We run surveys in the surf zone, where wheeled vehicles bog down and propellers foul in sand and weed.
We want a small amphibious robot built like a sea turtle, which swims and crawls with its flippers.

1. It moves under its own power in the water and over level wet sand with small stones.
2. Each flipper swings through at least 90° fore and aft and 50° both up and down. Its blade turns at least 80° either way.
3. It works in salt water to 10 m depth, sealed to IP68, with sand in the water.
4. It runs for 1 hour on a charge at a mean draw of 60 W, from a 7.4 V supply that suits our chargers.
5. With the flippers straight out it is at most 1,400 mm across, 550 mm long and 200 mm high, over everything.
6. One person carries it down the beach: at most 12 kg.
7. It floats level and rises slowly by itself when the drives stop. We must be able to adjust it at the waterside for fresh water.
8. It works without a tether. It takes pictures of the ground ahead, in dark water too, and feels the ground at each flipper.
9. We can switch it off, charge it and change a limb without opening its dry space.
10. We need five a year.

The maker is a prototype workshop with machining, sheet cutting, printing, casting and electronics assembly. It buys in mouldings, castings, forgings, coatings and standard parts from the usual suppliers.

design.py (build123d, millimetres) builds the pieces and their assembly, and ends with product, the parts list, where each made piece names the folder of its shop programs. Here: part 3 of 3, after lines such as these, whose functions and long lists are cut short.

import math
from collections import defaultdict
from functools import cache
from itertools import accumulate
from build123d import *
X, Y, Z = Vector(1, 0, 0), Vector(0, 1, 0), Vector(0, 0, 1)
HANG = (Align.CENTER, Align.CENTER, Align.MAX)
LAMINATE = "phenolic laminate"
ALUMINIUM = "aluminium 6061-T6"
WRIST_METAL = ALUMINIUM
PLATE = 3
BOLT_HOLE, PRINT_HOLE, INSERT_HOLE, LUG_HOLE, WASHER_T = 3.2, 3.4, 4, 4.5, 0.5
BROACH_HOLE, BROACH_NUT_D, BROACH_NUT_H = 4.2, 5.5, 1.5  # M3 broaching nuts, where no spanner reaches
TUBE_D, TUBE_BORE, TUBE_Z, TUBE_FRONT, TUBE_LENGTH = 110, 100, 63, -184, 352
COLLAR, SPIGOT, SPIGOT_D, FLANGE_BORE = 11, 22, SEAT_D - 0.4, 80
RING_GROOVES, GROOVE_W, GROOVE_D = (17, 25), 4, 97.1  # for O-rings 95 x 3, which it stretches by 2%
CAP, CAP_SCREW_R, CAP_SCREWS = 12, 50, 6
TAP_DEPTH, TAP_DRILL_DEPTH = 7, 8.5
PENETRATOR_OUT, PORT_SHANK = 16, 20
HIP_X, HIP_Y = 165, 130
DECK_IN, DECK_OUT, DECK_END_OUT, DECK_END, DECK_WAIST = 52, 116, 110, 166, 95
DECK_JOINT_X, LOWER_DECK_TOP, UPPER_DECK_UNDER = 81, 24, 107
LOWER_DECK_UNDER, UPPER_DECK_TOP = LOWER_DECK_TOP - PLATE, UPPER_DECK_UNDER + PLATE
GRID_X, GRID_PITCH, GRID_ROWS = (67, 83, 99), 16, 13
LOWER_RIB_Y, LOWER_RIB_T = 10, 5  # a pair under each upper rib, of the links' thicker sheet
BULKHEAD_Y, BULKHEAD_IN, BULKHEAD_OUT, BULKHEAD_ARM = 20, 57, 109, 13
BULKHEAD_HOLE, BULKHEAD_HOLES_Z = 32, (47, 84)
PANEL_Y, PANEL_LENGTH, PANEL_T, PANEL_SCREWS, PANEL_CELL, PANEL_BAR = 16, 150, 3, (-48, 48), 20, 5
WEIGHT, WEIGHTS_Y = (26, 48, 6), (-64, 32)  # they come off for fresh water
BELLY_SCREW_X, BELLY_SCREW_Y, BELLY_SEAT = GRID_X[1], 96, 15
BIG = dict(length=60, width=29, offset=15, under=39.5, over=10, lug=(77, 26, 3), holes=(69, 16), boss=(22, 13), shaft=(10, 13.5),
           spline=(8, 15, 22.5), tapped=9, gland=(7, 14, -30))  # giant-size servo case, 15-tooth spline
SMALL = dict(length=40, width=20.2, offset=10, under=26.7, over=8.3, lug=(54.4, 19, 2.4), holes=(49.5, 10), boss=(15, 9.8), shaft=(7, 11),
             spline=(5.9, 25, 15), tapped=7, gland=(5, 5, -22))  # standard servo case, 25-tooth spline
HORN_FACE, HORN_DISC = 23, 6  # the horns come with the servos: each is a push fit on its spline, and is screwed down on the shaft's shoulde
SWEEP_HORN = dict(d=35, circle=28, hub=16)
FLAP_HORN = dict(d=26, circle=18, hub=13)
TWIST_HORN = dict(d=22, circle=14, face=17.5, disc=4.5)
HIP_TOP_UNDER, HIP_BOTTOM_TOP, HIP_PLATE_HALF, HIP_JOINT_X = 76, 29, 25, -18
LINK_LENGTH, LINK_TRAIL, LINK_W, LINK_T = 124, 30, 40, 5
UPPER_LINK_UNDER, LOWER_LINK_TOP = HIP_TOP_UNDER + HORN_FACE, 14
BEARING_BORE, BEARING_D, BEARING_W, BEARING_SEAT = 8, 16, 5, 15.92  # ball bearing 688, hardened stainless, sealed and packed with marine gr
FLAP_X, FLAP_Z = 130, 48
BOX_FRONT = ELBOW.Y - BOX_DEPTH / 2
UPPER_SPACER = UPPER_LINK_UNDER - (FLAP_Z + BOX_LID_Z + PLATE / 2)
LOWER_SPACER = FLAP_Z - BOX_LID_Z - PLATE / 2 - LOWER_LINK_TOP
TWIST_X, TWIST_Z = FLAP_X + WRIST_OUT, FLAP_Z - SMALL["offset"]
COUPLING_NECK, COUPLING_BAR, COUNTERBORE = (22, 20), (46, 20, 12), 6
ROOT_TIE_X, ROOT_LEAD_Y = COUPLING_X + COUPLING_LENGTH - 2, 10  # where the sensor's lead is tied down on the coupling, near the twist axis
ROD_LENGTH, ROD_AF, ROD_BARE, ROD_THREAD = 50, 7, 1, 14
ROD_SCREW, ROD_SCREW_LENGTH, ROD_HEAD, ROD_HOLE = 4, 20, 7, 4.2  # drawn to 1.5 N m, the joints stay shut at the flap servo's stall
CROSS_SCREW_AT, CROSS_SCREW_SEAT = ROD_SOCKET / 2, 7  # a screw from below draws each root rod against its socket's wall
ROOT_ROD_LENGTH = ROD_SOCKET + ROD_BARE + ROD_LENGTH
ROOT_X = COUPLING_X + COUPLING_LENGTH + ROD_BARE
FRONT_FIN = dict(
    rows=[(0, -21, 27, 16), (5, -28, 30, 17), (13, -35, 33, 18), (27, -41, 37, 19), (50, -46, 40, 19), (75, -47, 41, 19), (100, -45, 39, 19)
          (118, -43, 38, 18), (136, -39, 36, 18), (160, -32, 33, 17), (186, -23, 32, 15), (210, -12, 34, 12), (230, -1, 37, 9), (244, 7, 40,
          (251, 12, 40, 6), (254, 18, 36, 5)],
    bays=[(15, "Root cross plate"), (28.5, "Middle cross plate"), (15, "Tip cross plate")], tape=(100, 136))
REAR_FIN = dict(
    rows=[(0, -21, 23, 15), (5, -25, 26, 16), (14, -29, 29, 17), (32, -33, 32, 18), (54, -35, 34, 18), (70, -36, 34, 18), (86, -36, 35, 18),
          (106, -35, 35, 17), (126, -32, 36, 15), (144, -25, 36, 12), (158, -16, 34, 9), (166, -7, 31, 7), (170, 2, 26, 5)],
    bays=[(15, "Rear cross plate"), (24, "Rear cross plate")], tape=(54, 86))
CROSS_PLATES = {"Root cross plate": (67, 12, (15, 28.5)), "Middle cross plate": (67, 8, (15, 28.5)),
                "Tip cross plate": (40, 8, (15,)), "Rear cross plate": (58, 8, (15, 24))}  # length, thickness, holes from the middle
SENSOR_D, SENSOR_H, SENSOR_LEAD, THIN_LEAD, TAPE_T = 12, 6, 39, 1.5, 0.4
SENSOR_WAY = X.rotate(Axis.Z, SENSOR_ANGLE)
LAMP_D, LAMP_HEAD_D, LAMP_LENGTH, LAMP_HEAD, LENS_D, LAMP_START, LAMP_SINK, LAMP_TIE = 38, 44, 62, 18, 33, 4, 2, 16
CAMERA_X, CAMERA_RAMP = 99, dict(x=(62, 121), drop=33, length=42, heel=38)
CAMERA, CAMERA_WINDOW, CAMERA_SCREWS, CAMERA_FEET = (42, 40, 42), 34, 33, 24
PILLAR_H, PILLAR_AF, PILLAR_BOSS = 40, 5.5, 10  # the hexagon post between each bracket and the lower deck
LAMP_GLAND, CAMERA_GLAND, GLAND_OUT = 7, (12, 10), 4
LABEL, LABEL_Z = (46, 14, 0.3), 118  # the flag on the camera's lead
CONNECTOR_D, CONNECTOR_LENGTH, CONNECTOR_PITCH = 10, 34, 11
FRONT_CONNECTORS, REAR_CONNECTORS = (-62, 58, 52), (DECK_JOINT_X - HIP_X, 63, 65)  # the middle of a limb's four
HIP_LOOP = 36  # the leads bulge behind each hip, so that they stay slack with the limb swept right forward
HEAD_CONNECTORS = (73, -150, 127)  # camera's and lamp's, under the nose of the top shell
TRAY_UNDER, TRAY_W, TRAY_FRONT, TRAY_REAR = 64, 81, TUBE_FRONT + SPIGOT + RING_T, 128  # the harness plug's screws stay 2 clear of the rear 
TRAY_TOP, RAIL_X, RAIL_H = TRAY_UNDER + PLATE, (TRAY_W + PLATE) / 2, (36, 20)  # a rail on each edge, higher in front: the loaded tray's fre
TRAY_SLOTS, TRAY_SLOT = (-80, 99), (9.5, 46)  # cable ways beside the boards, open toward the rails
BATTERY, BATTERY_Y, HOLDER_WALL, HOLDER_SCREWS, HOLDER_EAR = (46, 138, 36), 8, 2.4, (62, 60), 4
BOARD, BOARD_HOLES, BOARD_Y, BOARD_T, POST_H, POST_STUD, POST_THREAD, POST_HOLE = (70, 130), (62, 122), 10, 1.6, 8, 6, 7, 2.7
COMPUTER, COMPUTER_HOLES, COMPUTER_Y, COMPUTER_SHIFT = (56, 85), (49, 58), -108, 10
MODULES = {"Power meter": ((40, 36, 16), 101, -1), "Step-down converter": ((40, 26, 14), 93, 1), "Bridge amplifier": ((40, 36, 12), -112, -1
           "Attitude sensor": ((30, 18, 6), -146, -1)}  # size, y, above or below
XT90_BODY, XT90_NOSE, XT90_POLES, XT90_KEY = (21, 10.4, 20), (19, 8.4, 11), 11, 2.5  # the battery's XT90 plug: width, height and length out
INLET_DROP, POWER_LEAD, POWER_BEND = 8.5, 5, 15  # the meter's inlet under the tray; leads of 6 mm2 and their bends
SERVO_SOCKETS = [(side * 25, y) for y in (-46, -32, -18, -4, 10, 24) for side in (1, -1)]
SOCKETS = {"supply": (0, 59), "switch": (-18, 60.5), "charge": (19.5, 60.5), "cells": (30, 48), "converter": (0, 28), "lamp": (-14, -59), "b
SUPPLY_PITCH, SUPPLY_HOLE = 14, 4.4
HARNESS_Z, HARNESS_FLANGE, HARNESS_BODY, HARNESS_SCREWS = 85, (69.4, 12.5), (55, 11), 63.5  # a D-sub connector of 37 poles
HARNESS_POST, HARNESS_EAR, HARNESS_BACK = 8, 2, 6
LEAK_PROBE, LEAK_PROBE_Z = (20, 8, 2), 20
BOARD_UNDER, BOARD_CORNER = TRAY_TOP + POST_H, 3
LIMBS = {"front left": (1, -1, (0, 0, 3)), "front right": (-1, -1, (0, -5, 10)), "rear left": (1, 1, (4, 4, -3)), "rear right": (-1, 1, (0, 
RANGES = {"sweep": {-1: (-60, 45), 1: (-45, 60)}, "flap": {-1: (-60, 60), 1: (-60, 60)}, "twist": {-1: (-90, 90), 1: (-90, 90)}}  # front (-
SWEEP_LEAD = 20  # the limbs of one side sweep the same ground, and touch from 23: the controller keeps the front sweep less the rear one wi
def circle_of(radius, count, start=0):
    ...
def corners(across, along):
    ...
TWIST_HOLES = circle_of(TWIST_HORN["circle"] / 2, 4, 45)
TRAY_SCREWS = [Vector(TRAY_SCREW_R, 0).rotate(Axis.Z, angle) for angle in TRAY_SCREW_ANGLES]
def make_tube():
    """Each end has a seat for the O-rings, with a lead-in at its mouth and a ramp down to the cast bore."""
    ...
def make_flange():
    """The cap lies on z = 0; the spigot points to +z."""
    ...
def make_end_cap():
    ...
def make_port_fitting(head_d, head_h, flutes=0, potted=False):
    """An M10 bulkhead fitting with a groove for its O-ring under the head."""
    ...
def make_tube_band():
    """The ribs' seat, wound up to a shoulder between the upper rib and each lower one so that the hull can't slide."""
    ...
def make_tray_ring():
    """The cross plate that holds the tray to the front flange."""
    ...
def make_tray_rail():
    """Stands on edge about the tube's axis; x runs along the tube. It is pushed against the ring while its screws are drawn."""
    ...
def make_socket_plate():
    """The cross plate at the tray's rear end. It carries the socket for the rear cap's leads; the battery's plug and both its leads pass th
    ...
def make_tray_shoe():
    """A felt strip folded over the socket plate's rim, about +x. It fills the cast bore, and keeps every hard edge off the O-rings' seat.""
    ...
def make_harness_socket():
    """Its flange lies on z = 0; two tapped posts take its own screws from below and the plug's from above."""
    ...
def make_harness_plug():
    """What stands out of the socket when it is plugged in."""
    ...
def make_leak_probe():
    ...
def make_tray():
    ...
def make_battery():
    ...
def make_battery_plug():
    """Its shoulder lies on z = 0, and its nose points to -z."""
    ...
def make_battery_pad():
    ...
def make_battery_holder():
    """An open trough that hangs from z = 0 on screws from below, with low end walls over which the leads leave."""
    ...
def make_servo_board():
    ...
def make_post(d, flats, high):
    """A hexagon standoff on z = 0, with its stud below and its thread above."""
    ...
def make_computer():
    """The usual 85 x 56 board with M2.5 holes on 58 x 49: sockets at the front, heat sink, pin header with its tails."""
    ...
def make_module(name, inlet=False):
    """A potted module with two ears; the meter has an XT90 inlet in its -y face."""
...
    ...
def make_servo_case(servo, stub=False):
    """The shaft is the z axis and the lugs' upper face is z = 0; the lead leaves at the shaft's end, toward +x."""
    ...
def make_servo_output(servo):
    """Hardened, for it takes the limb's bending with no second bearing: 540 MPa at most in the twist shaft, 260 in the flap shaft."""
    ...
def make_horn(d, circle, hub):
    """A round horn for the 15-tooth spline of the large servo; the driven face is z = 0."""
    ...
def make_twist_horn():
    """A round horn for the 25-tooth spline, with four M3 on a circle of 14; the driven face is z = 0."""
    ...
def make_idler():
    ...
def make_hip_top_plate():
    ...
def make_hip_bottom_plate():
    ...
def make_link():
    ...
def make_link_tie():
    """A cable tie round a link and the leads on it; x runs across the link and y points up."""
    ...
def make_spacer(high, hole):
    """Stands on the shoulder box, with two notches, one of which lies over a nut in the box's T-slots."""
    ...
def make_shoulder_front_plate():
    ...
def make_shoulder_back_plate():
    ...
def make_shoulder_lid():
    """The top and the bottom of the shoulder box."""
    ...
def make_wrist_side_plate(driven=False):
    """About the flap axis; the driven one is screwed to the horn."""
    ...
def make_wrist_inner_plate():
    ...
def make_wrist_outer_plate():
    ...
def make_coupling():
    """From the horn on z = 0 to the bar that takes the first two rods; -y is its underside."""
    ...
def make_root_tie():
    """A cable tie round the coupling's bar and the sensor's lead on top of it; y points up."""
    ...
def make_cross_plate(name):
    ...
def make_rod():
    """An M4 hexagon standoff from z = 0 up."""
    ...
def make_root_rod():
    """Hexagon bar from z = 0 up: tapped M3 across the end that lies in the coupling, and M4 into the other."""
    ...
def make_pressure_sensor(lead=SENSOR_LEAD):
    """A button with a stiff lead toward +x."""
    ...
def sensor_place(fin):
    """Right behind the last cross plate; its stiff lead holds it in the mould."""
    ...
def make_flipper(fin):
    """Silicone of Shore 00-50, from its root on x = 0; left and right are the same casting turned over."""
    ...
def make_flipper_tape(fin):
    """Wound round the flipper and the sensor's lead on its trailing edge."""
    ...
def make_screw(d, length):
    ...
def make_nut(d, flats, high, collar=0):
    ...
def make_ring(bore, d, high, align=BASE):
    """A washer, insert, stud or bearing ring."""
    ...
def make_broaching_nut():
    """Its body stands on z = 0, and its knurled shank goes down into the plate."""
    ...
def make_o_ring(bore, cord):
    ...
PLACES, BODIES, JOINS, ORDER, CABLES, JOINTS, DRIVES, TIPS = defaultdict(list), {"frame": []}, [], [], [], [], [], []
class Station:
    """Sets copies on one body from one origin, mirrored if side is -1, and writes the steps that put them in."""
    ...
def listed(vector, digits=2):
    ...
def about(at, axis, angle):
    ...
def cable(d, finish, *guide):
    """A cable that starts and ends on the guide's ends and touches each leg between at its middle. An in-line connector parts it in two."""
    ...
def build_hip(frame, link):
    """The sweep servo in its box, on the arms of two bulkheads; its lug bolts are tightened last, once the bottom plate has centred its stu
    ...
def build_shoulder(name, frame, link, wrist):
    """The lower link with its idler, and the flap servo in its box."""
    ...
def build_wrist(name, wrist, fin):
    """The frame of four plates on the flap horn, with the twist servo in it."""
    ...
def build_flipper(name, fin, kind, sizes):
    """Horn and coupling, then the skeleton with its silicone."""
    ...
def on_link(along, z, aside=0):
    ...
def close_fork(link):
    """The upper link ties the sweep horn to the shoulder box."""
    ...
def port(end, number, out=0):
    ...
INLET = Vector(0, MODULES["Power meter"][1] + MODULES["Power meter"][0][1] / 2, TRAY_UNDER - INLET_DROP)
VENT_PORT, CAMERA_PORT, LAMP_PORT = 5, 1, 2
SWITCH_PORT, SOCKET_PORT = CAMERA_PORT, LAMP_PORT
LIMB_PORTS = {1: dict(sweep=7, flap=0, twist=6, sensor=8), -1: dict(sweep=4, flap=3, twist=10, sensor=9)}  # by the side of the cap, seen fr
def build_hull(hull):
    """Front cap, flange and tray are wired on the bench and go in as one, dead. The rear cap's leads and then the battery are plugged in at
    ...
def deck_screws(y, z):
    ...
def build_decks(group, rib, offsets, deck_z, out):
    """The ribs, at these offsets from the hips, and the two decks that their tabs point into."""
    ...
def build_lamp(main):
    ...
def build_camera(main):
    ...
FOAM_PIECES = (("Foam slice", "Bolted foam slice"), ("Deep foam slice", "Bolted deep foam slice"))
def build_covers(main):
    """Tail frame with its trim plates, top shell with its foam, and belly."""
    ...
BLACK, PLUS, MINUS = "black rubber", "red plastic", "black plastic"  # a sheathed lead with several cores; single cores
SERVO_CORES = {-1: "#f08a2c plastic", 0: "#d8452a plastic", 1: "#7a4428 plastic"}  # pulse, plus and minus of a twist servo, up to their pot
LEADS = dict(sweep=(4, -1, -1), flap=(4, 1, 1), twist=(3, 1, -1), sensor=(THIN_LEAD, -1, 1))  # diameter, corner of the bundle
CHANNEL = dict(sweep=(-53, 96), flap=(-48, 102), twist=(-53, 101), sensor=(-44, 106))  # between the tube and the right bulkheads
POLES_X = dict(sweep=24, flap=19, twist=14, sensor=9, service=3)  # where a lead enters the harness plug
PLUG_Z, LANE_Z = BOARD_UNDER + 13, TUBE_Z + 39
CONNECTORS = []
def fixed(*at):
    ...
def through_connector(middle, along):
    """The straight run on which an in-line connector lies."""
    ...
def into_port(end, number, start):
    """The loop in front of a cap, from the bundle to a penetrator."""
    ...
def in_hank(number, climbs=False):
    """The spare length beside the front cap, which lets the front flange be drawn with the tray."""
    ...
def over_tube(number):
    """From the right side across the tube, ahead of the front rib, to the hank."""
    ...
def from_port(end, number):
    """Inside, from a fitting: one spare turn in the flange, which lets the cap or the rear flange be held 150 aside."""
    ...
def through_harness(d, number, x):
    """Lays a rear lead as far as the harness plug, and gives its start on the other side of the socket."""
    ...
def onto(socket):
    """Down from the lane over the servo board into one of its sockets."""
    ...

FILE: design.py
def lay_limb_leads(side, end, frame, link, wrist, fin, sizes):
    F, L, W, T = frame.cable_point, link.cable_point, wrist.cable_point, fin.cable_point
    gland_x, gland_y = BIG["offset"] + BIG["gland"][1], BOX_FRONT - BIG["gland"][2]
    sweep_z, lying = HIP_TOP_UNDER + BIG["gland"][2], UPPER_LINK_UNDER + LINK_T + 2.3
    twist_x, twist_z = TWIST_X + SMALL["gland"][2], TWIST_Z - SMALL["offset"] - SMALL["gland"][1]
    button, (near, far) = Vector(ROOT_X + sensor_place(sizes), 0, TWIST_Z), sizes["tape"]
    edge = {at: trail + 1.3 for at, _, trail, _ in sizes["rows"]}
    slope = (edge[far] - edge[near]) / (far - near)
    low, tied = LOWER_LINK_TOP + 2, Vector(ROOT_TIE_X, ROOT_LEAD_Y, TWIST_Z + (COUPLING_BAR[1] + THIN_LEAD) / 2)
    splice = on_link(62, low)
    for k, colour in SERVO_CORES.items():
        y = 1.4 * k
        cable(1.4, colour, W(twist_x, y, twist_z), W(twist_x, y, 7), W(118, y - 38, 9), L(80, y - 16, 18), L(*on_link(82, low + 2, y)), L(*splice))
    guides = dict(
        sweep=[F(gland_x, 0, sweep_z), F(gland_x + 22, 0, sweep_z), F(gland_x + 22, 44, sweep_z), F(-20, 46, sweep_z)],
        flap=[L(FLAP_X + gland_x, gland_y, FLAP_Z), L(FLAP_X + gland_x + 28, gland_y, FLAP_Z), L(FLAP_X + gland_x + 22, gland_y, 100), L(FLAP_X, 68, 114),
              L(*on_link(100, lying + 4)), L(*on_link(86, lying)), L(*on_link(64, lying)), L(*on_link(36, lying)), F(-4, 40, 120), F(-42, 56, 92)],
        twist=[L(*splice), L(*on_link(28, low)), L(4, 46, 22), F(6, 88, 28), F(-36, 68, 40)],
        sensor=[T(button + SENSOR_WAY * SENSOR_LEAD), T(button + SENSOR_WAY * (SENSOR_LEAD + 10)), T(button + SENSOR_WAY * (SENSOR_LEAD + 10) - X * 20),
                T(ROOT_X + far + 10, edge[far] + 10 * slope, TWIST_Z), T(ROOT_X + near - 10, edge[near] - 10 * slope, TWIST_Z), T(ROOT_X + near - 20, edge[near] + 3, tied.Z),
                T(tied + X * 12), T(tied - X * 12), T(tied + Vector(-15, 24, 10)),
                # the free loop from the coupling to the upper link: 270 between the ties, of which full flap with full twist takes 225
                W(ROOT_TIE_X + 22, 44, 50), L(FLAP_X + gland_x + 62, gland_y + 22, 60), L(FLAP_X + gland_x + 22, gland_y + 4, 100), L(FLAP_X, 72, 114),
                *[L(*on_link(along, lying + rise - 1.2, 3)) for along, rise in ((100, 5), (86, 0), (64, 0), (36, 0))], F(-4, 44, 120), F(-42, 60, 92)])
    for name, guide in guides.items():
        d, across, up = LEADS[name]
        number, dx, dz = LIMB_PORTS[-side * end][name], across * CONNECTOR_PITCH / 2, up * CONNECTOR_PITCH / 2
        last = guide[-1] if name == "twist" and end > 0 else guide.pop()
        if end > 0:
            middle = frame.point(Vector(REAR_CONNECTORS) + (dx, 0, dz))
            guide += [F(-32, 35 + dx + HIP_LOOP, 108)] * (up > 0)
            guide += [F(-26, 35 + dx, 64 if up > 0 else last[1].Z), *through_connector(middle, Y)[:2], *into_port(end, number, middle)]
        else:
            guide += [F(-20, FRONT_CONNECTORS[1] + dx + HIP_LOOP, 104 if up > 0 else last[1].Z)] * (name != "sweep")
            guide += through_connector(frame.point(Vector(FRONT_CONNECTORS) + (0, dx, dz)), -X * side)
            if side > 0:
                x, z = DECK_JOINT_X - HIP_X - dx - 5, BULKHEAD_HOLES_Z[0] + dz
                guide += [F(x, 8, z), F(x, -46, z), *in_hank(number, climbs=True)]
            else:
                x, z = CHANNEL[name]
                guide += [fixed(x, -HIP_Y + 44, z), fixed(x, -HIP_Y, z), fixed(x, -HIP_Y - 27, z), *over_tube(number)]
        cable(d, BLACK, *guide)

        way = through_harness(d, number, side * POLES_X[name]) if end > 0 else from_port(end, number)
        slot = TRAY_SLOTS[end > 0]
        if name == "sensor":
            (_, long, high), y, _ = MODULES["Bridge amplifier"]
            x, z = side * 6, TRAY_UNDER - high + 2
            if end > 0:
                way += [fixed(side * 34, slot, HARNESS_Z + 4), fixed(side * 34, slot, 44), fixed(side * 34, 60, 44), fixed(side * 34, -78, 44), fixed(x, -78, z)]
            else:
                way += [fixed(x, TRAY_FRONT - 10, z - 8), fixed(x, TRAY_FRONT + 14, z)]
            cable(d, BLACK, *way, fixed(x, y + end * long / 2, z))
            continue
        socket = SERVO_SOCKETS[(side < 0) + 2 * (("twist", "flap", "sweep").index(name) + 3 * (end > 0))]
        tip = port(end, number)
        if end > 0:
            way += [fixed(side * (POLES_X[name] - 4), slot - 10, LANE_Z)]
        elif tip.Z > TUBE_Z:
            way += [fixed(tip.X, TRAY_FRONT - 10, tip.Z), fixed(tip.X, TRAY_FRONT + 6, tip.Z), fixed(side * 38, TRAY_FRONT + 30, TUBE_Z + 18), fixed(side * 20, slot + 14, LANE_Z)]
        else:
            slot, low = slot + 6 * (name == "twist"), min(tip.Z, TUBE_Z - 18)
            way += [fixed(tip.X, TRAY_FRONT - 10, low), fixed(tip.X, TRAY_FRONT + 6, low), fixed(side * 36, slot, TUBE_Z - 22), fixed(side * 36, slot, TUBE_Z + 22),
                    fixed(side * 20, slot + 14, LANE_Z)]
        cable(d, BLACK, *way, *onto(socket))


def lay_other_leads():
    """Lamp and camera outside; supply, switch and signals inside."""
    lamp = RAMP_ORIGIN + lamp_axis(LAMP_GLAND) - X * (LAMP_D / 2 + GLAND_OUT)
    camera = RAMP_ORIGIN + on_ramp(CAMERA_RAMP, CAMERA_X - CAMERA[0] / 2 - GLAND_OUT, CAMERA_GLAND[1], CAMERA[1] / 2 + CAMERA_GLAND[0])
    usb = Vector(18, COMPUTER_Y - COMPUTER[1] / 2, BOARD_UNDER + BOARD_T + 8)
    header = Vector(COMPUTER_HOLES[0] / 2, COMPUTER_Y + COMPUTER_SHIFT, BOARD_UNDER + BOARD_T + 8.5)
    onto_header = lambda y: [fixed(header + Vector(0, y, 14)), fixed(header + Y * y)]
    up_to_header = lambda slot, y: [fixed(36, slot, 48), fixed(36, slot, 92), *onto_header(y)]
    (meter, meter_y, _), (converter, converter_y, _), (amplifier, amplifier_y, _), (attitude, attitude_y, _) = MODULES.values()
    battery_end, under, (x, y, z) = BATTERY_Y + BATTERY[1] / 2, TRAY_UNDER - 7, HEAD_CONNECTORS

    cable(3, BLACK, fixed(lamp), fixed(lamp - X * 18), fixed(-120, y, z - 8), *through_connector(Vector(-x, y, z), X), *over_tube(LAMP_PORT)[1:])
    drop = port(-1, CAMERA_PORT, PENETRATOR_OUT + 20)
    cable(4, BLACK, fixed(camera), fixed(camera - X * 18), fixed(44, -178, z), *through_connector(Vector(x, y, z), X), fixed(100, -184, 136), fixed(64, -196, 144),
          fixed(66, -204, 14), fixed(44, -234, 14), fixed(44, -236, 2 * LABEL_Z - drop.Z), fixed(drop.X, drop.Y, 2 * LABEL_Z - drop.Z), fixed(drop), fixed(drop + Y * 20))
    Station().put("Cable label", [(drop.X, drop.Y, LABEL_Z)], in_place="wound")
    tip = port(-1, LAMP_PORT)
    cable(3, BLACK, *from_port(-1, LAMP_PORT), fixed(tip.X, TRAY_FRONT - 10, tip.Z + 4), fixed(tip.X, TRAY_FRONT + 6, tip.Z + 4), fixed(-14, TRAY_FRONT + 34, LANE_Z), *onto(SOCKETS["lamp"]))
    cable(4, BLACK, *from_port(-1, CAMERA_PORT), fixed(usb - Y * 18), fixed(usb))
    cable(3, BLACK, *through_harness(3, SWITCH_PORT, -POLES_X["service"]), fixed(-4, 92, LANE_Z + 4), *onto(SOCKETS["switch"]))
    cable(4, BLACK, *through_harness(4, SOCKET_PORT, POLES_X["service"]), fixed(4, 92, LANE_Z + 4), *onto(SOCKETS["charge"]))
    back, return_z = INLET.Y + XT90_BODY[2], INLET.Z - 2 * POWER_BEND
    for side, colour in ((1, PLUS), (-1, MINUS)):
        x, outlet = side * XT90_POLES / 2, Vector(side * meter[0] / 2, meter_y - 7, TRAY_UNDER - meter[2] + 4)
        pad, bend = Vector(SOCKETS["supply"]) + (side * SUPPLY_PITCH / 2, BOARD_Y, BOARD_UNDER + BOARD_T), outlet + X * side * (POWER_BEND + 2)
        cable(POWER_LEAD, colour, fixed(x, battery_end, 42), fixed(x, battery_end + 18, 42), fixed(x, back - 27, return_z), fixed(x, back + POWER_BEND, return_z),
              fixed(x, back + POWER_BEND, INLET.Z), fixed(x, back, INLET.Z))
        cable(POWER_LEAD, colour, fixed(outlet), fixed(bend), fixed(bend.X, bend.Y, LANE_Z - 6), fixed(pad.X, pad.Y, LANE_Z - 6), fixed(pad))
    cable(2.5, BLACK, fixed(14, battery_end, 42), fixed(14, battery_end + 12, 42), fixed(36, battery_end + 8, 42), fixed(36, battery_end + 8, 92), *onto(SOCKETS["cells"]))
    reader = Vector(meter[0] / 2, meter_y + 13, TRAY_UNDER - 10)
    cable(2.5, BLACK, fixed(reader), fixed(36, reader.Y, reader.Z), fixed(36, reader.Y, 96), fixed(10, 80, LANE_Z + 6), fixed(8, -50, LANE_Z + 6), *onto_header(6))
    feed, output = (Vector(side * 10, converter_y, TRAY_TOP + converter[2]) for side in (-1, 1))
    cable(3, BLACK, fixed(feed), fixed(feed.X, feed.Y, LANE_Z + 2), *onto(SOCKETS["converter"]))
    cable(3, BLACK, fixed(output), fixed(output.X, output.Y, LANE_Z + 2), fixed(12, -50, LANE_Z + 2), *onto_header(14))
    cable(3, BLACK, fixed(amplifier[0] / 2, amplifier_y - 6, under), fixed(37, amplifier_y - 6, under), *up_to_header(-94, -8))
    cable(2, BLACK, fixed(attitude[0] / 2, attitude_y - 4, TRAY_UNDER - 4), fixed(37, attitude_y - 4, TRAY_UNDER - 6), fixed(37, -120, 50), *up_to_header(-100, -22))
    probe = Vector(0, TRAY_FRONT + LEAK_PROBE[2], LEAK_PROBE_Z)
    cable(THIN_LEAD, BLACK, fixed(probe), fixed(probe + Y * 20), fixed(28, -110, 34), *up_to_header(-89, -2))
    cable(3, BLACK, *reversed(onto_header(22)), *onto(SOCKETS["bus"]))


def build_robot():
    main = Station()
    for side, deck in zip((1, -1), build_decks(main, "Lower rib", (-LOWER_RIB_Y, LOWER_RIB_Y), LOWER_DECK_TOP - PLATE / 2, Z)):
        main.broaching_nuts(deck, [(side * BELLY_SCREW_X, end * BELLY_SCREW_Y, LOWER_DECK_TOP) for end in (1, -1)])
    limbs = {}
    for name, (side, end, (sweep, flap, twist)) in LIMBS.items():
        axes = [((0, 0, HIP_TOP_UNDER), Z), ((FLAP_X, BOX_FRONT, FLAP_Z), -Y), ((TWIST_X, 0, TWIST_Z), -X)]
        stations = [Station(origin=(side * HIP_X, end * HIP_Y, 0), side=side)]
        for part, (at, axis), angle in zip(("link", "wrist", "flipper"), axes, (sweep, flap, twist)):
            stations.append(Station(f"{name} {part}", ORDER, stations[0].origin, side, stations[-1].pose * about(at, axis, angle)))
        hip = stations[0].aside()
        limbs[name] = stations, axes, build_hip(hip, stations[1])
        main.fit(f"{name} hip", hip, Z * 20)
    bulkheads = [end * HIP_Y + y for end in (-1, 1) for y in (-BULKHEAD_Y, BULKHEAD_Y)]
    main.t_screws([spot for y in bulkheads for spot in deck_screws(y, LOWER_DECK_TOP)], -Z)
    panel_screws = [Vector(GRID_X[-1], PANEL_Y + y) for y in PANEL_SCREWS]
    for side in (1, -1):
        panel = Station(side=side).aside()
        host, = panel.put("Side panel", [(DECK_OUT, PANEL_Y, (LOWER_DECK_TOP + UPPER_DECK_UNDER) / 2)], z=-X)
        panel.inserts(host, [at + Z * UPPER_DECK_UNDER for at in panel_screws], Z)
        panel.inserts(host, [at + Z * LOWER_DECK_TOP for at in panel_screws], -Z)
        main.fit("left panel" if side > 0 else "right panel", panel, Z * 20)
        Station(side=side).screws(3, 8, [at + Z * LOWER_DECK_UNDER for at in panel_screws], -Z)
    hull = main.aside()
    build_hull(hull)
    main.fit("hull", hull, Z * 120)
    top = main.aside()
    build_decks(top, "Upper rib", (0,), UPPER_DECK_UNDER + PLATE / 2, -Z)
    weights = [Vector(side * GRID_X[-1], y, UPPER_DECK_TOP) for side in (1, -1) for y in WEIGHTS_Y]
    top.plate("Trim weight", [at + Z * WEIGHT[2] / 2 for at in weights], Z * 10)
    top.screws(3, 8, [at + Vector(0, way * GRID_PITCH, -PLATE) for at in weights for way in (1, -1)], -Z)
    main.fit("upper decks", top, Z * 30)
    main.t_screws([spot for y in bulkheads for spot in deck_screws(y, UPPER_DECK_UNDER)], Z)
    main.screws(3, 8, [Vector(side * at.X, at.Y, UPPER_DECK_TOP) for side in (1, -1) for at in panel_screws], Z)
    build_lamp(main)
    build_camera(main)
    build_covers(main)
    lay_other_leads()

    for name, (stations, axes, sweep_servo) in limbs.items():
        side, end, pose = LIMBS[name]
        kind, sizes = ("Front", FRONT_FIN) if end < 0 else ("Rear", REAR_FIN)
        steps = []
        frame, link, wrist, fin = (station.writing(steps) for station in stations)
        flap_servo, inner_ring = build_shoulder(name, frame, link, wrist)
        twist_servo = build_wrist(name, wrist, fin)
        flipper = build_flipper(name, fin, kind, sizes)
        main.fit(f"{name} limb", link, -Z * 20)
        JOINS.append([inner_ring, sweep_servo[0], "press"])  # a push fit by hand, held against the stub's shoulder by the fork
        close_fork(stations[1])
        lay_limb_leads(side, end, *stations, sizes)
        long, lead, trail, _ = sizes["rows"][-1]
        TIPS.append({"on": flipper, "at": listed(fin.point((ROOT_X + long, (lead + trail) / 2, TWIST_Z))), "payload_kg": 0})
        for k, (joint, servo, rating) in enumerate(zip(RANGES, (sweep_servo, flap_servo, twist_servo), (BIG_RATING, BIG_RATING, SMALL_RATING))):
            JOINTS.append({"name": f"{name} {joint}", "type": "hinge", "on": stations[k].body, "moves": stations[k + 1].body,
                           "at": listed(stations[k].point(axes[k][0]), 4), "axis": listed(stations[k].way(axes[k][1]) * side, 6),
                           "range": [limit - pose[k] for limit in RANGES[joint][end]], **({"after": making_way(side, end)} if joint == "sweep" else {})})
            DRIVES.append({"joint": f"{name} {joint}", "by": servo, **rating})
    for middle, along in CONNECTORS:
        main.put("Lead connector", [middle], z=along, in_place="threaded")


def making_way(side, end):
    """Where the other limb of that side must stand for this one to sweep its whole range."""
    other, (_, _, (drawn, _, _)) = next((name, limb) for name, limb in LIMBS.items() if limb[:2] == (side, -end))
    return {f"{other} sweep": RANGES["sweep"][end][end < 0] + end * SWEEP_LEAD - drawn}


BIG_RATING, SMALL_RATING = dict(rated=3.4, peak=8.4, speed=300, brake=False), dict(rated=1.3, peak=3.4, speed=500, brake=False)


def stroke(seconds, front, rear):
    front = (min(front[0], rear[0] + SWEEP_LEAD), *front[1:])
    return {"seconds": seconds, "move": {f"{name} {joint}": angle - drawn for name, (_, end, pose) in LIMBS.items()
                                         for joint, angle, drawn in zip(RANGES, front if end < 0 else rear, pose)}}


def thread(male, d, start, end):
    return {"male": male, "d": d, "pitch": {2.5: 0.45, 3: 0.5, 4: 0.7, 10: 1.5}[d], "from": listed(Vector(start)), "to": listed(Vector(end))}


def tapped(spots, top, depth, d=3):
    return [thread(False, d, spot + Z * top, spot + Z * (top - depth)) for spot in spots]


def made(name, material, finish, folder=None, **words):
    return {name: {"folder": folder or name.lower().replace(" ", "_"), "material": material, "finish": finish, **words}}


def bought(name, what, finish, material, grams=None, **words):
    return {name: {"bought": what, "finish": finish, "material": material, **({"grams": grams} if grams else {}), **words}}


CARBON, GREEN, WHITE, STAINLESS = "#1d1d20 plastic", "#10a37f plastic", "white plastic", "stainless steel 316"
BLACK_METAL = "#101114 anodised"
HARDENED = "stainless steel 17-4PH H900"  # yields at 1170 MPa
RACE_STEEL = "stainless steel 440C"  # 58 HRC; rinsed with fresh water after each outing
SCREWS = [(2.5, 6), (3, 6), (3, 8), (3, 10), (3, 12), (3, 18), (3, 45), (4, 10), (4, 20)]
PLATES = ["Tray", "Tray ring", "Tray rail", "Socket plate", "Deck", "Upper rib", "Lower rib", "Bulkhead", "Hip top plate", "Hip bottom plate", "Link", "Shoulder front plate",
          "Shoulder back plate", "Shoulder lid", *CROSS_PLATES]
WRIST_PLATES = ["Wrist horn plate", "Wrist side plate", "Wrist inner plate", "Wrist outer plate"]
PORT_THREAD = [thread(True, 10, (0, 0, 0), (0, 0, -PORT_SHANK))]
SERVOS = {"Sweep": (BIG, "dual-shaft waterproof servo 60 x 29, 7.4 V 5.5 A, 8.4 N m, hardened steel gears and shaft, magnetic encoder", 175, 10),
          "Flap": (BIG, "waterproof servo 60 x 29, 7.4 V 5.5 A, 8.4 N m, hardened steel gears and shaft, magnetic encoder", 170, 10),
          "Twist": (SMALL, "waterproof servo 40 x 20, 7.4 V 3.6 A, 3.4 N m, hardened steel gears and shaft, potentiometer", 70, 3)}
LAMP_UNIT, CAMERA_UNIT = "underwater LED lamp 7.4 V 5 W", "waterproof USB camera 5 V 1 W"


def piece_list():
    entries = [
        *[made(name, LAMINATE, CARBON) for name in PLATES],
        *[made(name, WRIST_METAL, "#1d1d20 anodised") for name in WRIST_PLATES],
        made("Tube", "acrylic", "clear"),
        made("End cap", "acrylic", "clear"),
        made("Flange", ALUMINIUM, "#0f9c86 anodised",
             threads=tapped(circle_of(CAP_SCREW_R, CAP_SCREWS), 0, -TAP_DEPTH) + tapped(TRAY_SCREWS, COLLAR + SPIGOT, TAP_DEPTH)),
        made("Root rod", "copper", "copper", threads=tapped([Vector()], ROOT_ROD_LENGTH, ROD_THREAD, ROD_SCREW) + [
            thread(False, 3, (0, -ROD_AF / 2, CROSS_SCREW_AT), (0, ROD_AF / 2, CROSS_SCREW_AT))]),
        made("Idler", "acetal (POM)", WHITE),
        made("Trim weight", STAINLESS, "#3556a8 paint"),
        made("Tail plate", STAINLESS, STAINLESS),
        made("Top shell", "PA12", "#10a37f paint"),
        made("Bottom shell", "PA12", "#10a37f paint"),
        made("Front coupling", "PA12", "black plastic", "coupling"),
        made("Rear coupling", "PA12", GREEN, "coupling"),
        *[made(name, "PETG", GREEN) for name in ("Upper spacer", "Lower spacer", "Side panel", "Tail frame")],
        *[made(name, "PETG", WHITE) for name in ("Lamp bracket", "Camera bracket", "Battery holder")],
        *[made(name, "foam", "#eceae6 plastic") for pair in FOAM_PIECES for name in pair],  # rigid closed-cell buoyancy foam
        *[made(f"{kind} flipper", "silicone", "#d8d0bf rubber") for kind in ("Front", "Rear")],
        made("Servo board", "FR4", "green"),
        *[bought(f"{name} servo case", what, BLACK_METAL, ALUMINIUM, grams) for name, (_, what, grams, _) in SERVOS.items()],
        *[bought(f"{name} servo output", what, STAINLESS, HARDENED, grams, threads=tapped([Vector()], servo["spline"][2], servo["tapped"]))
          for name, (servo, what, _, grams) in SERVOS.items()],
        *[bought(f"{name} horn", f"round servo horn 15T, {horn['d']} across, push fit, anodised all over", "#1c58b0 anodised", ALUMINIUM, grams,
                 threads=tapped(circle_of(horn["circle"] / 2, 4), 0, HORN_DISC)) for name, horn, grams in (("Sweep", SWEEP_HORN, 16), ("Flap", FLAP_HORN, 8))],
        bought("Twist horn", "round servo horn 25T, push fit, hardened stainless steel", STAINLESS, HARDENED, 12, threads=tapped(TWIST_HOLES, 0, TWIST_HORN["disc"])),
        *[bought(f"Idler bearing {ring} ring", "BEARING 688", STAINLESS, RACE_STEEL) for ring in ("inner", "outer")],
        bought("Rod", "hard-drawn hexagon standoff M4 x 50, 7 across flats, female-female", "copper", "copper", 16,
               threads=tapped([Vector()], ROD_LENGTH, ROD_THREAD, ROD_SCREW) + tapped([Vector()], 0, -ROD_THREAD, ROD_SCREW)),
        bought("Pressure sensor", "miniature button pressure sensor 12 mm, 5 V bridge", STAINLESS, STAINLESS, 5),
        *[bought(f"{kind} flipper tape", "band of PVC tape", "#0d7f80 plastic", "PVC", flexible=True) for kind in ("Front", "Rear")],
        *[bought(name, "cable tie 2.5 x 150", "black plastic", "PA6", flexible=True) for name in ("Link tie", "Root tie")],
        bought("Lamp tie", "cable tie 3.6 x 200", WHITE, "PA6", flexible=True),
        bought("Tube band", "self-adhesive rubber tape, wound in layers", BLACK, "rubber EPDM"),
        bought("Radial O-ring", "ORING 95x3", BLACK, "rubber NBR"),
        bought("Face O-ring", "ORING 84x2.5", BLACK, "rubber NBR"),
        bought("Port O-ring", "ORING 11x1.5", BLACK, "rubber NBR"),
        bought("Penetrator", "potted cable penetrator M10", WHITE, ALUMINIUM, 9, threads=PORT_THREAD),  # the white is its sealant
        bought("Vent plug", "enclosure vent and plug M10, anodised", "#b3202a anodised", ALUMINIUM, 16, threads=PORT_THREAD),
        bought("Main switch", "waterproof bulkhead switch M10, 26 V 5 A", BLACK_METAL, ALUMINIUM, 15, threads=PORT_THREAD),
        bought("Service socket", "underwater bulkhead connector M10 with cap, 6 poles, 5 A", BLACK_METAL, ALUMINIUM, 15, threads=PORT_THREAD),
        bought("Relief valve", "pressure relief check valve M10, opens outward at 0.1 bar, takes a vacuum pump's cup", BLACK_METAL, ALUMINIUM, 14, threads=PORT_THREAD),
        bought("Lead connector", "IP68 in-line plug and socket, keyed, 4 poles, 8 A", "black plastic", "PA6", 5),
        bought("Cable label", "self-adhesive cable flag", "#f2d60c plastic", "PVC", flexible=True),
        bought("Harness socket", "D-sub socket, 37 poles, 7.5 A, with M3 posts", STAINLESS, "PBT-GF30", 18,
               threads=tapped([X * side * HARNESS_SCREWS / 2 for side in (1, -1)], HARNESS_POST, HARNESS_POST)),
        bought("Harness plug", "D-sub plug, 37 poles, 7.5 A", STAINLESS, "PBT-GF30", 14),
        bought("Port nut", "penetrator nut M10, 14 across flats", BLACK_METAL, ALUMINIUM, 1.2, threads=[thread(False, 10, (0, 0, 0), (0, 0, 5))]),
        bought("Battery", "lithium polymer battery 7.4 V 10 Ah 74 Wh, 100 A, with protection board, thermistor and balance lead", "#2b4f9e plastic", "PVC", 470),
        bought("Battery plug", "XT90 plug with sheath, female, 90 A", "#f2c40c plastic", "PA6", 9),
        bought("Tray shoe", "self-adhesive felt strip 19 x 2", "black felt", "felt"),
        bought("Battery pad", "self-adhesive foam pad 40 x 120 x 3", BLACK, "foam"),
        bought("Computer", "single-board computer 85 x 56, 5 V 3 A, with heat sink", "#1f6b3a plastic", "FR4", 60),
        bought("Power meter", "shunt power meter module 0 to 1080 W, 12 V 90 A, XT90 inlet, fed and read by I2C", "#284f9c plastic", "ABS", 40),
        bought("Step-down converter", "potted step-down converter 7.4 V to 5 V 3 A", "black plastic", "ABS", 25),
        bought("Bridge amplifier", "four-channel bridge amplifier module 5 V", "black plastic", "ABS", 22),
        bought("Attitude sensor", "inertial sensor module with compass and barometer, 3.3 V, I2C", "black plastic", "ABS", 6),
        bought("Leak probe", "self-adhesive leak probe, 3.3 V", WHITE, "FR4", 1),
        bought("Board post", "hexagon standoff M2.5 x 8 + 6, male-female", "brass", "brass C360", 1,
               threads=[*tapped([Vector()], POST_H, POST_THREAD, 2.5), thread(True, 2.5, (0, 0, 0), (0, 0, -POST_STUD))]),
        bought("Bracket post", "hexagon standoff M3 x 40 + 6, male-female, stainless", STAINLESS, STAINLESS, 8,
               threads=[*tapped([Vector()], PILLAR_H, POST_THREAD), thread(True, 3, (0, 0, 0), (0, 0, -POST_STUD))]),
        bought("Lamp", LAMP_UNIT, BLACK_METAL, ALUMINIUM, 110),
        bought("Lamp lens", LAMP_UNIT, "chrome", "glass", 9),  # clear glass over a reflector
        bought("Camera", CAMERA_UNIT, "#16181f anodised", ALUMINIUM, 100, threads=tapped(corners(CAMERA_SCREWS, CAMERA_SCREWS), CAMERA[2], 9) + [
            thread(False, 3, (x, -CAMERA[1] / 2, CAMERA[2] / 2), (x, 7 - CAMERA[1] / 2, CAMERA[2] / 2)) for x in (-CAMERA_FEET / 2, CAMERA_FEET / 2)]),
        bought("Camera window", CAMERA_UNIT, "#4a453c plastic", "glass", 9),  # clear glass over the dark lens
        *[bought(f"Screw M{d}x{length}, nylon patch", f"ISO4762 M{d}x{length}", STAINLESS, STAINLESS) for d, length in SCREWS],
        bought("Cap screw", "ISO4762 M3x18", STAINLESS, STAINLESS),
        bought("Lock nut M3", "ISO10511 M3", STAINLESS, STAINLESS),
        *[bought(f"Nut M{d}", f"ISO4032 M{d}", STAINLESS, STAINLESS) for d in (2.5, 3, 4)],
        bought("Washer M3", "ISO7089 M3", STAINLESS, STAINLESS),
        bought("Tail stud", "ROD M3x14", STAINLESS, STAINLESS),
        bought("Broaching nut M3", "broaching nut M3 for laminate, knurled shank 4.2", STAINLESS, STAINLESS, 0.3, threads=tapped([Vector()], BROACH_NUT_H, 2 * BROACH_NUT_H)),
        bought("Insert M3", "INSERT M3x4", "brass", "brass C360"),
    ]
    return {name: words for entry in entries for name, words in entry.items()}


def copies(name, piece):
    return [place * piece for place in PLACES[name]]


if __name__ == "__main__":
    build_robot()
    assembly = Compound(children=[
        *copies("Tube", make_tube()),  # Tube
        *copies("Flange", make_flange()),  # Flange
        *copies("End cap", make_end_cap()),  # End cap
        *copies("Tube band", make_tube_band()),  # Tube band
        *copies("Tray", make_tray()),  # Tray
        *copies("Tray ring", make_tray_ring()),  # Tray ring
        *copies("Tray rail", make_tray_rail()),  # Tray rail
        *copies("Socket plate", make_socket_plate()),  # Socket plate
        *copies("Tray shoe", make_tray_shoe()),  # Tray shoe
        *copies("Harness socket", make_harness_socket()),  # Harness socket
        *copies("Harness plug", make_harness_plug()),  # Harness plug
        *copies("Leak probe", make_leak_probe()),  # Leak probe
        *copies("Battery", make_battery()),  # Battery
        *copies("Battery plug", make_battery_plug()),  # Battery plug
        *copies("Battery pad", make_battery_pad()),  # Battery pad
        *copies("Battery holder", make_battery_holder()),  # Battery holder
        *copies("Servo board", make_servo_board()),  # Servo board
        *copies("Computer", make_computer()),  # Computer
        *copies("Deck", make_deck()),  # Deck
        *copies("Upper rib", make_upper_rib()),  # Upper rib
        *copies("Lower rib", make_lower_rib()),  # Lower rib
        *copies("Bulkhead", make_bulkhead()),  # Bulkhead
        *copies("Side panel", make_side_panel()),  # Side panel
        *copies("Trim weight", make_trim_weight()),  # Trim weight
        *copies("Tail plate", make_tail_plate()),  # Tail plate
        *copies("Tail frame", make_tail_frame()),  # Tail frame
        *copies("Top shell", make_top_shell()),  # Top shell
        *copies("Bottom shell", make_bottom_shell()),  # Bottom shell
        *copies("Foam slice", make_foam_slice()),  # Foam slice
        *copies("Bolted foam slice", make_foam_slice(bolted=True)),  # Bolted foam slice

        *copies("Deep foam slice", make_foam_slice(deep=True)),  # Deep foam slice
        *copies("Bolted deep foam slice", make_foam_slice(bolted=True, deep=True)),  # Bolted deep foam slice
        *copies("Power meter", make_module("Power meter", inlet=True)),  # Power meter
        *copies("Step-down converter", make_module("Step-down converter")),  # Step-down converter
        *copies("Bridge amplifier", make_module("Bridge amplifier")),  # Bridge amplifier
        *copies("Attitude sensor", make_module("Attitude sensor")),  # Attitude sensor
        *copies("Lead connector", make_lead_connector()),  # Lead connector
        *copies("Cable label", make_cable_label()),  # Cable label
        *copies("Penetrator", make_port_fitting(17, 9, potted=True)),  # Penetrator
        *copies("Vent plug", make_port_fitting(18, 20, flutes=16)),  # Vent plug
        *copies("Main switch", make_port_fitting(18, PENETRATOR_OUT, flutes=8)),  # Main switch
        *copies("Service socket", make_port_fitting(17, PENETRATOR_OUT, flutes=12)),  # Service socket
        *copies("Relief valve", make_port_fitting(17, PENETRATOR_OUT, flutes=6)),  # Relief valve
        *copies("Port nut", make_nut(10, 14, 5)),  # Port nut
        *copies("Radial O-ring", make_o_ring(GROOVE_D, 3)),  # Radial O-ring
        *copies("Face O-ring", make_o_ring(84, 2.5)),  # Face O-ring
        *copies("Port O-ring", make_o_ring(11, 1.5)),  # Port O-ring
        *copies("Lamp bracket", make_lamp_bracket()),  # Lamp bracket
        *copies("Lamp", make_lamp()),  # Lamp
        *copies("Lamp tie", make_lamp_tie()),  # Lamp tie
        *copies("Camera bracket", make_camera_bracket()),  # Camera bracket
        *copies("Camera", make_camera()),  # Camera
        *copies("Lamp lens", make_pane(LENS_D)),  # Lamp lens
        *copies("Camera window", make_pane(CAMERA_WINDOW)),  # Camera window
        *copies("Sweep servo case", make_servo_case(BIG, stub=True)),  # Sweep servo case
        *copies("Sweep servo output", make_servo_output(BIG)),  # Sweep servo output
        *copies("Flap servo case", make_servo_case(BIG)),  # Flap servo case
        *copies("Flap servo output", make_servo_output(BIG)),  # Flap servo output
        *copies("Twist servo case", make_servo_case(SMALL)),  # Twist servo case
        *copies("Twist servo output", make_servo_output(SMALL)),  # Twist servo output
        *copies("Sweep horn", make_horn(**SWEEP_HORN)),  # Sweep horn
        *copies("Flap horn", make_horn(**FLAP_HORN)),  # Flap horn
        *copies("Twist horn", make_twist_horn()),  # Twist horn
        *copies("Idler", make_idler()),  # Idler
        *copies("Hip top plate", make_hip_top_plate()),  # Hip top plate
        *copies("Hip bottom plate", make_hip_bottom_plate()),  # Hip bottom plate
        *copies("Link", make_link()),  # Link
        *copies("Link tie", make_link_tie()),  # Link tie
        *copies("Root tie", make_root_tie()),  # Root tie
        *copies("Shoulder front plate", make_shoulder_front_plate()),  # Shoulder front plate
        *copies("Shoulder back plate", make_shoulder_back_plate()),  # Shoulder back plate
        *copies("Shoulder lid", make_shoulder_lid()),  # Shoulder lid
        *copies("Wrist horn plate", make_wrist_side_plate(driven=True)),  # Wrist horn plate
        *copies("Wrist side plate", make_wrist_side_plate()),  # Wrist side plate
        *copies("Wrist inner plate", make_wrist_inner_plate()),  # Wrist inner plate
        *copies("Wrist outer plate", make_wrist_outer_plate()),  # Wrist outer plate
        *copies("Pressure sensor", make_pressure_sensor()),  # Pressure sensor
        *copies("Rod", make_rod()),  # Rod
        *copies("Board post", make_post(2.5, 4.5, POST_H)),  # Board post
        *copies("Bracket post", make_post(3, PILLAR_AF, PILLAR_H)),  # Bracket post
        *copies("Idler bearing inner ring", make_ring(BEARING_BORE, 10.6, BEARING_W)),  # Idler bearing inner ring
        *copies("Idler bearing outer ring", make_ring(10.7, BEARING_D, BEARING_W)),  # Idler bearing outer ring
        *copies("Upper spacer", make_spacer(UPPER_SPACER, INSERT_HOLE)),  # Upper spacer
        *copies("Lower spacer", make_spacer(LOWER_SPACER, PRINT_HOLE)),  # Lower spacer
        *copies("Front coupling", make_coupling()),  # Front coupling
        *copies("Rear coupling", make_coupling()),  # Rear coupling
        *copies("Root rod", make_root_rod()),  # Root rod
        *copies("Root cross plate", make_cross_plate("Root cross plate")),  # Root cross plate
        *copies("Middle cross plate", make_cross_plate("Middle cross plate")),  # Middle cross plate
        *copies("Tip cross plate", make_cross_plate("Tip cross plate")),  # Tip cross plate
        *copies("Rear cross plate", make_cross_plate("Rear cross plate")),  # Rear cross plate
        *copies("Front flipper", make_flipper(FRONT_FIN)),  # Front flipper
        *copies("Front flipper tape", make_flipper_tape(FRONT_FIN)),  # Front flipper tape
        *copies("Rear flipper", make_flipper(REAR_FIN)),  # Rear flipper
        *copies("Rear flipper tape", make_flipper_tape(REAR_FIN)),  # Rear flipper tape
        *copies("Screw M2.5x6, nylon patch", make_screw(2.5, 6)),  # Screw M2.5x6, nylon patch
        *copies("Screw M3x6, nylon patch", make_screw(3, 6)),  # Screw M3x6, nylon patch
        *copies("Screw M3x8, nylon patch", make_screw(3, 8)),  # Screw M3x8, nylon patch
        *copies("Screw M3x10, nylon patch", make_screw(3, 10)),  # Screw M3x10, nylon patch
        *copies("Screw M3x12, nylon patch", make_screw(3, 12)),  # Screw M3x12, nylon patch
        *copies("Screw M3x18, nylon patch", make_screw(3, 18)),  # Screw M3x18, nylon patch
        *copies("Screw M3x45, nylon patch", make_screw(3, 45)),  # Screw M3x45, nylon patch
        *copies("Screw M4x10, nylon patch", make_screw(4, 10)),  # Screw M4x10, nylon patch
        *copies("Screw M4x20, nylon patch", make_screw(4, 20)),  # Screw M4x20, nylon patch
        *copies("Cap screw", make_screw(3, 18)),  # Cap screw
        *copies("Lock nut M3", make_nut(3, 5.5, 2.4, collar=1.6)),  # Lock nut M3
        *copies("Nut M2.5", make_nut(2.5, 5, 2)),  # Nut M2.5
        *copies("Nut M3", make_nut(3, 5.5, 2.4)),  # Nut M3
        *copies("Nut M4", make_nut(4, 7, 3.2)),  # Nut M4
        *copies("Broaching nut M3", make_broaching_nut()),  # Broaching nut M3
        *copies("Washer M3", make_ring(3.2, 7, WASHER_T)),  # Washer M3
        *copies("Tail stud", make_ring(0, 3, 14, HANG)),  # Tail stud
        *copies("Insert M3", make_ring(3, 4, 4, HANG)),  # Insert M3
    ])

    product = {
        "name": "Amphibious sea turtle robot",
        "yearly": 5,
        "pieces": piece_list(),
        "bodies": BODIES,
        "joins": JOINS,
        "joints": JOINTS,
        "drives": DRIVES,
        "tools": TIPS,  # the flippers' tips: they push on sand and water, and carry nothing
        "balances": True,  # it swims, and crawls on its belly
        "cables": CABLES,
        "order": ORDER,
        "show": [stroke(1, (-35, 45, 20), (10, 10, 15)), stroke(1, (-20, 0, -35), (25, 5, 35)), stroke(0.8, (20, 5, -70), (30, 20, -20)),
                 stroke(1, (-5, 50, 40), (0, 25, -35)), stroke(0.8, (-45, 20, 10), (-15, 10, 0)), stroke(0.6, (-45, -3, 0), (-15, -3, 0)),
                 stroke(1, (20, -3, 0), (35, -3, 0))],
        "spec": {"size": [1230, None, None], "grams": 9600, "volts": 7.4, "watts": 60, "run_hours": 1, "ip": 68, "depth_m": 10, "use": "outdoor, wet, salt water",
                 # The ground's push on the end of a skeleton, at the flap servo's rated torque.
                 "loads": [{"on": "Tip cross plate-1", "newtons": 14, "way": [0, 0, 1]}, {"on": "Rear cross plate-2", "newtons": 19, "way": [0, 0, 1]}]},
    }
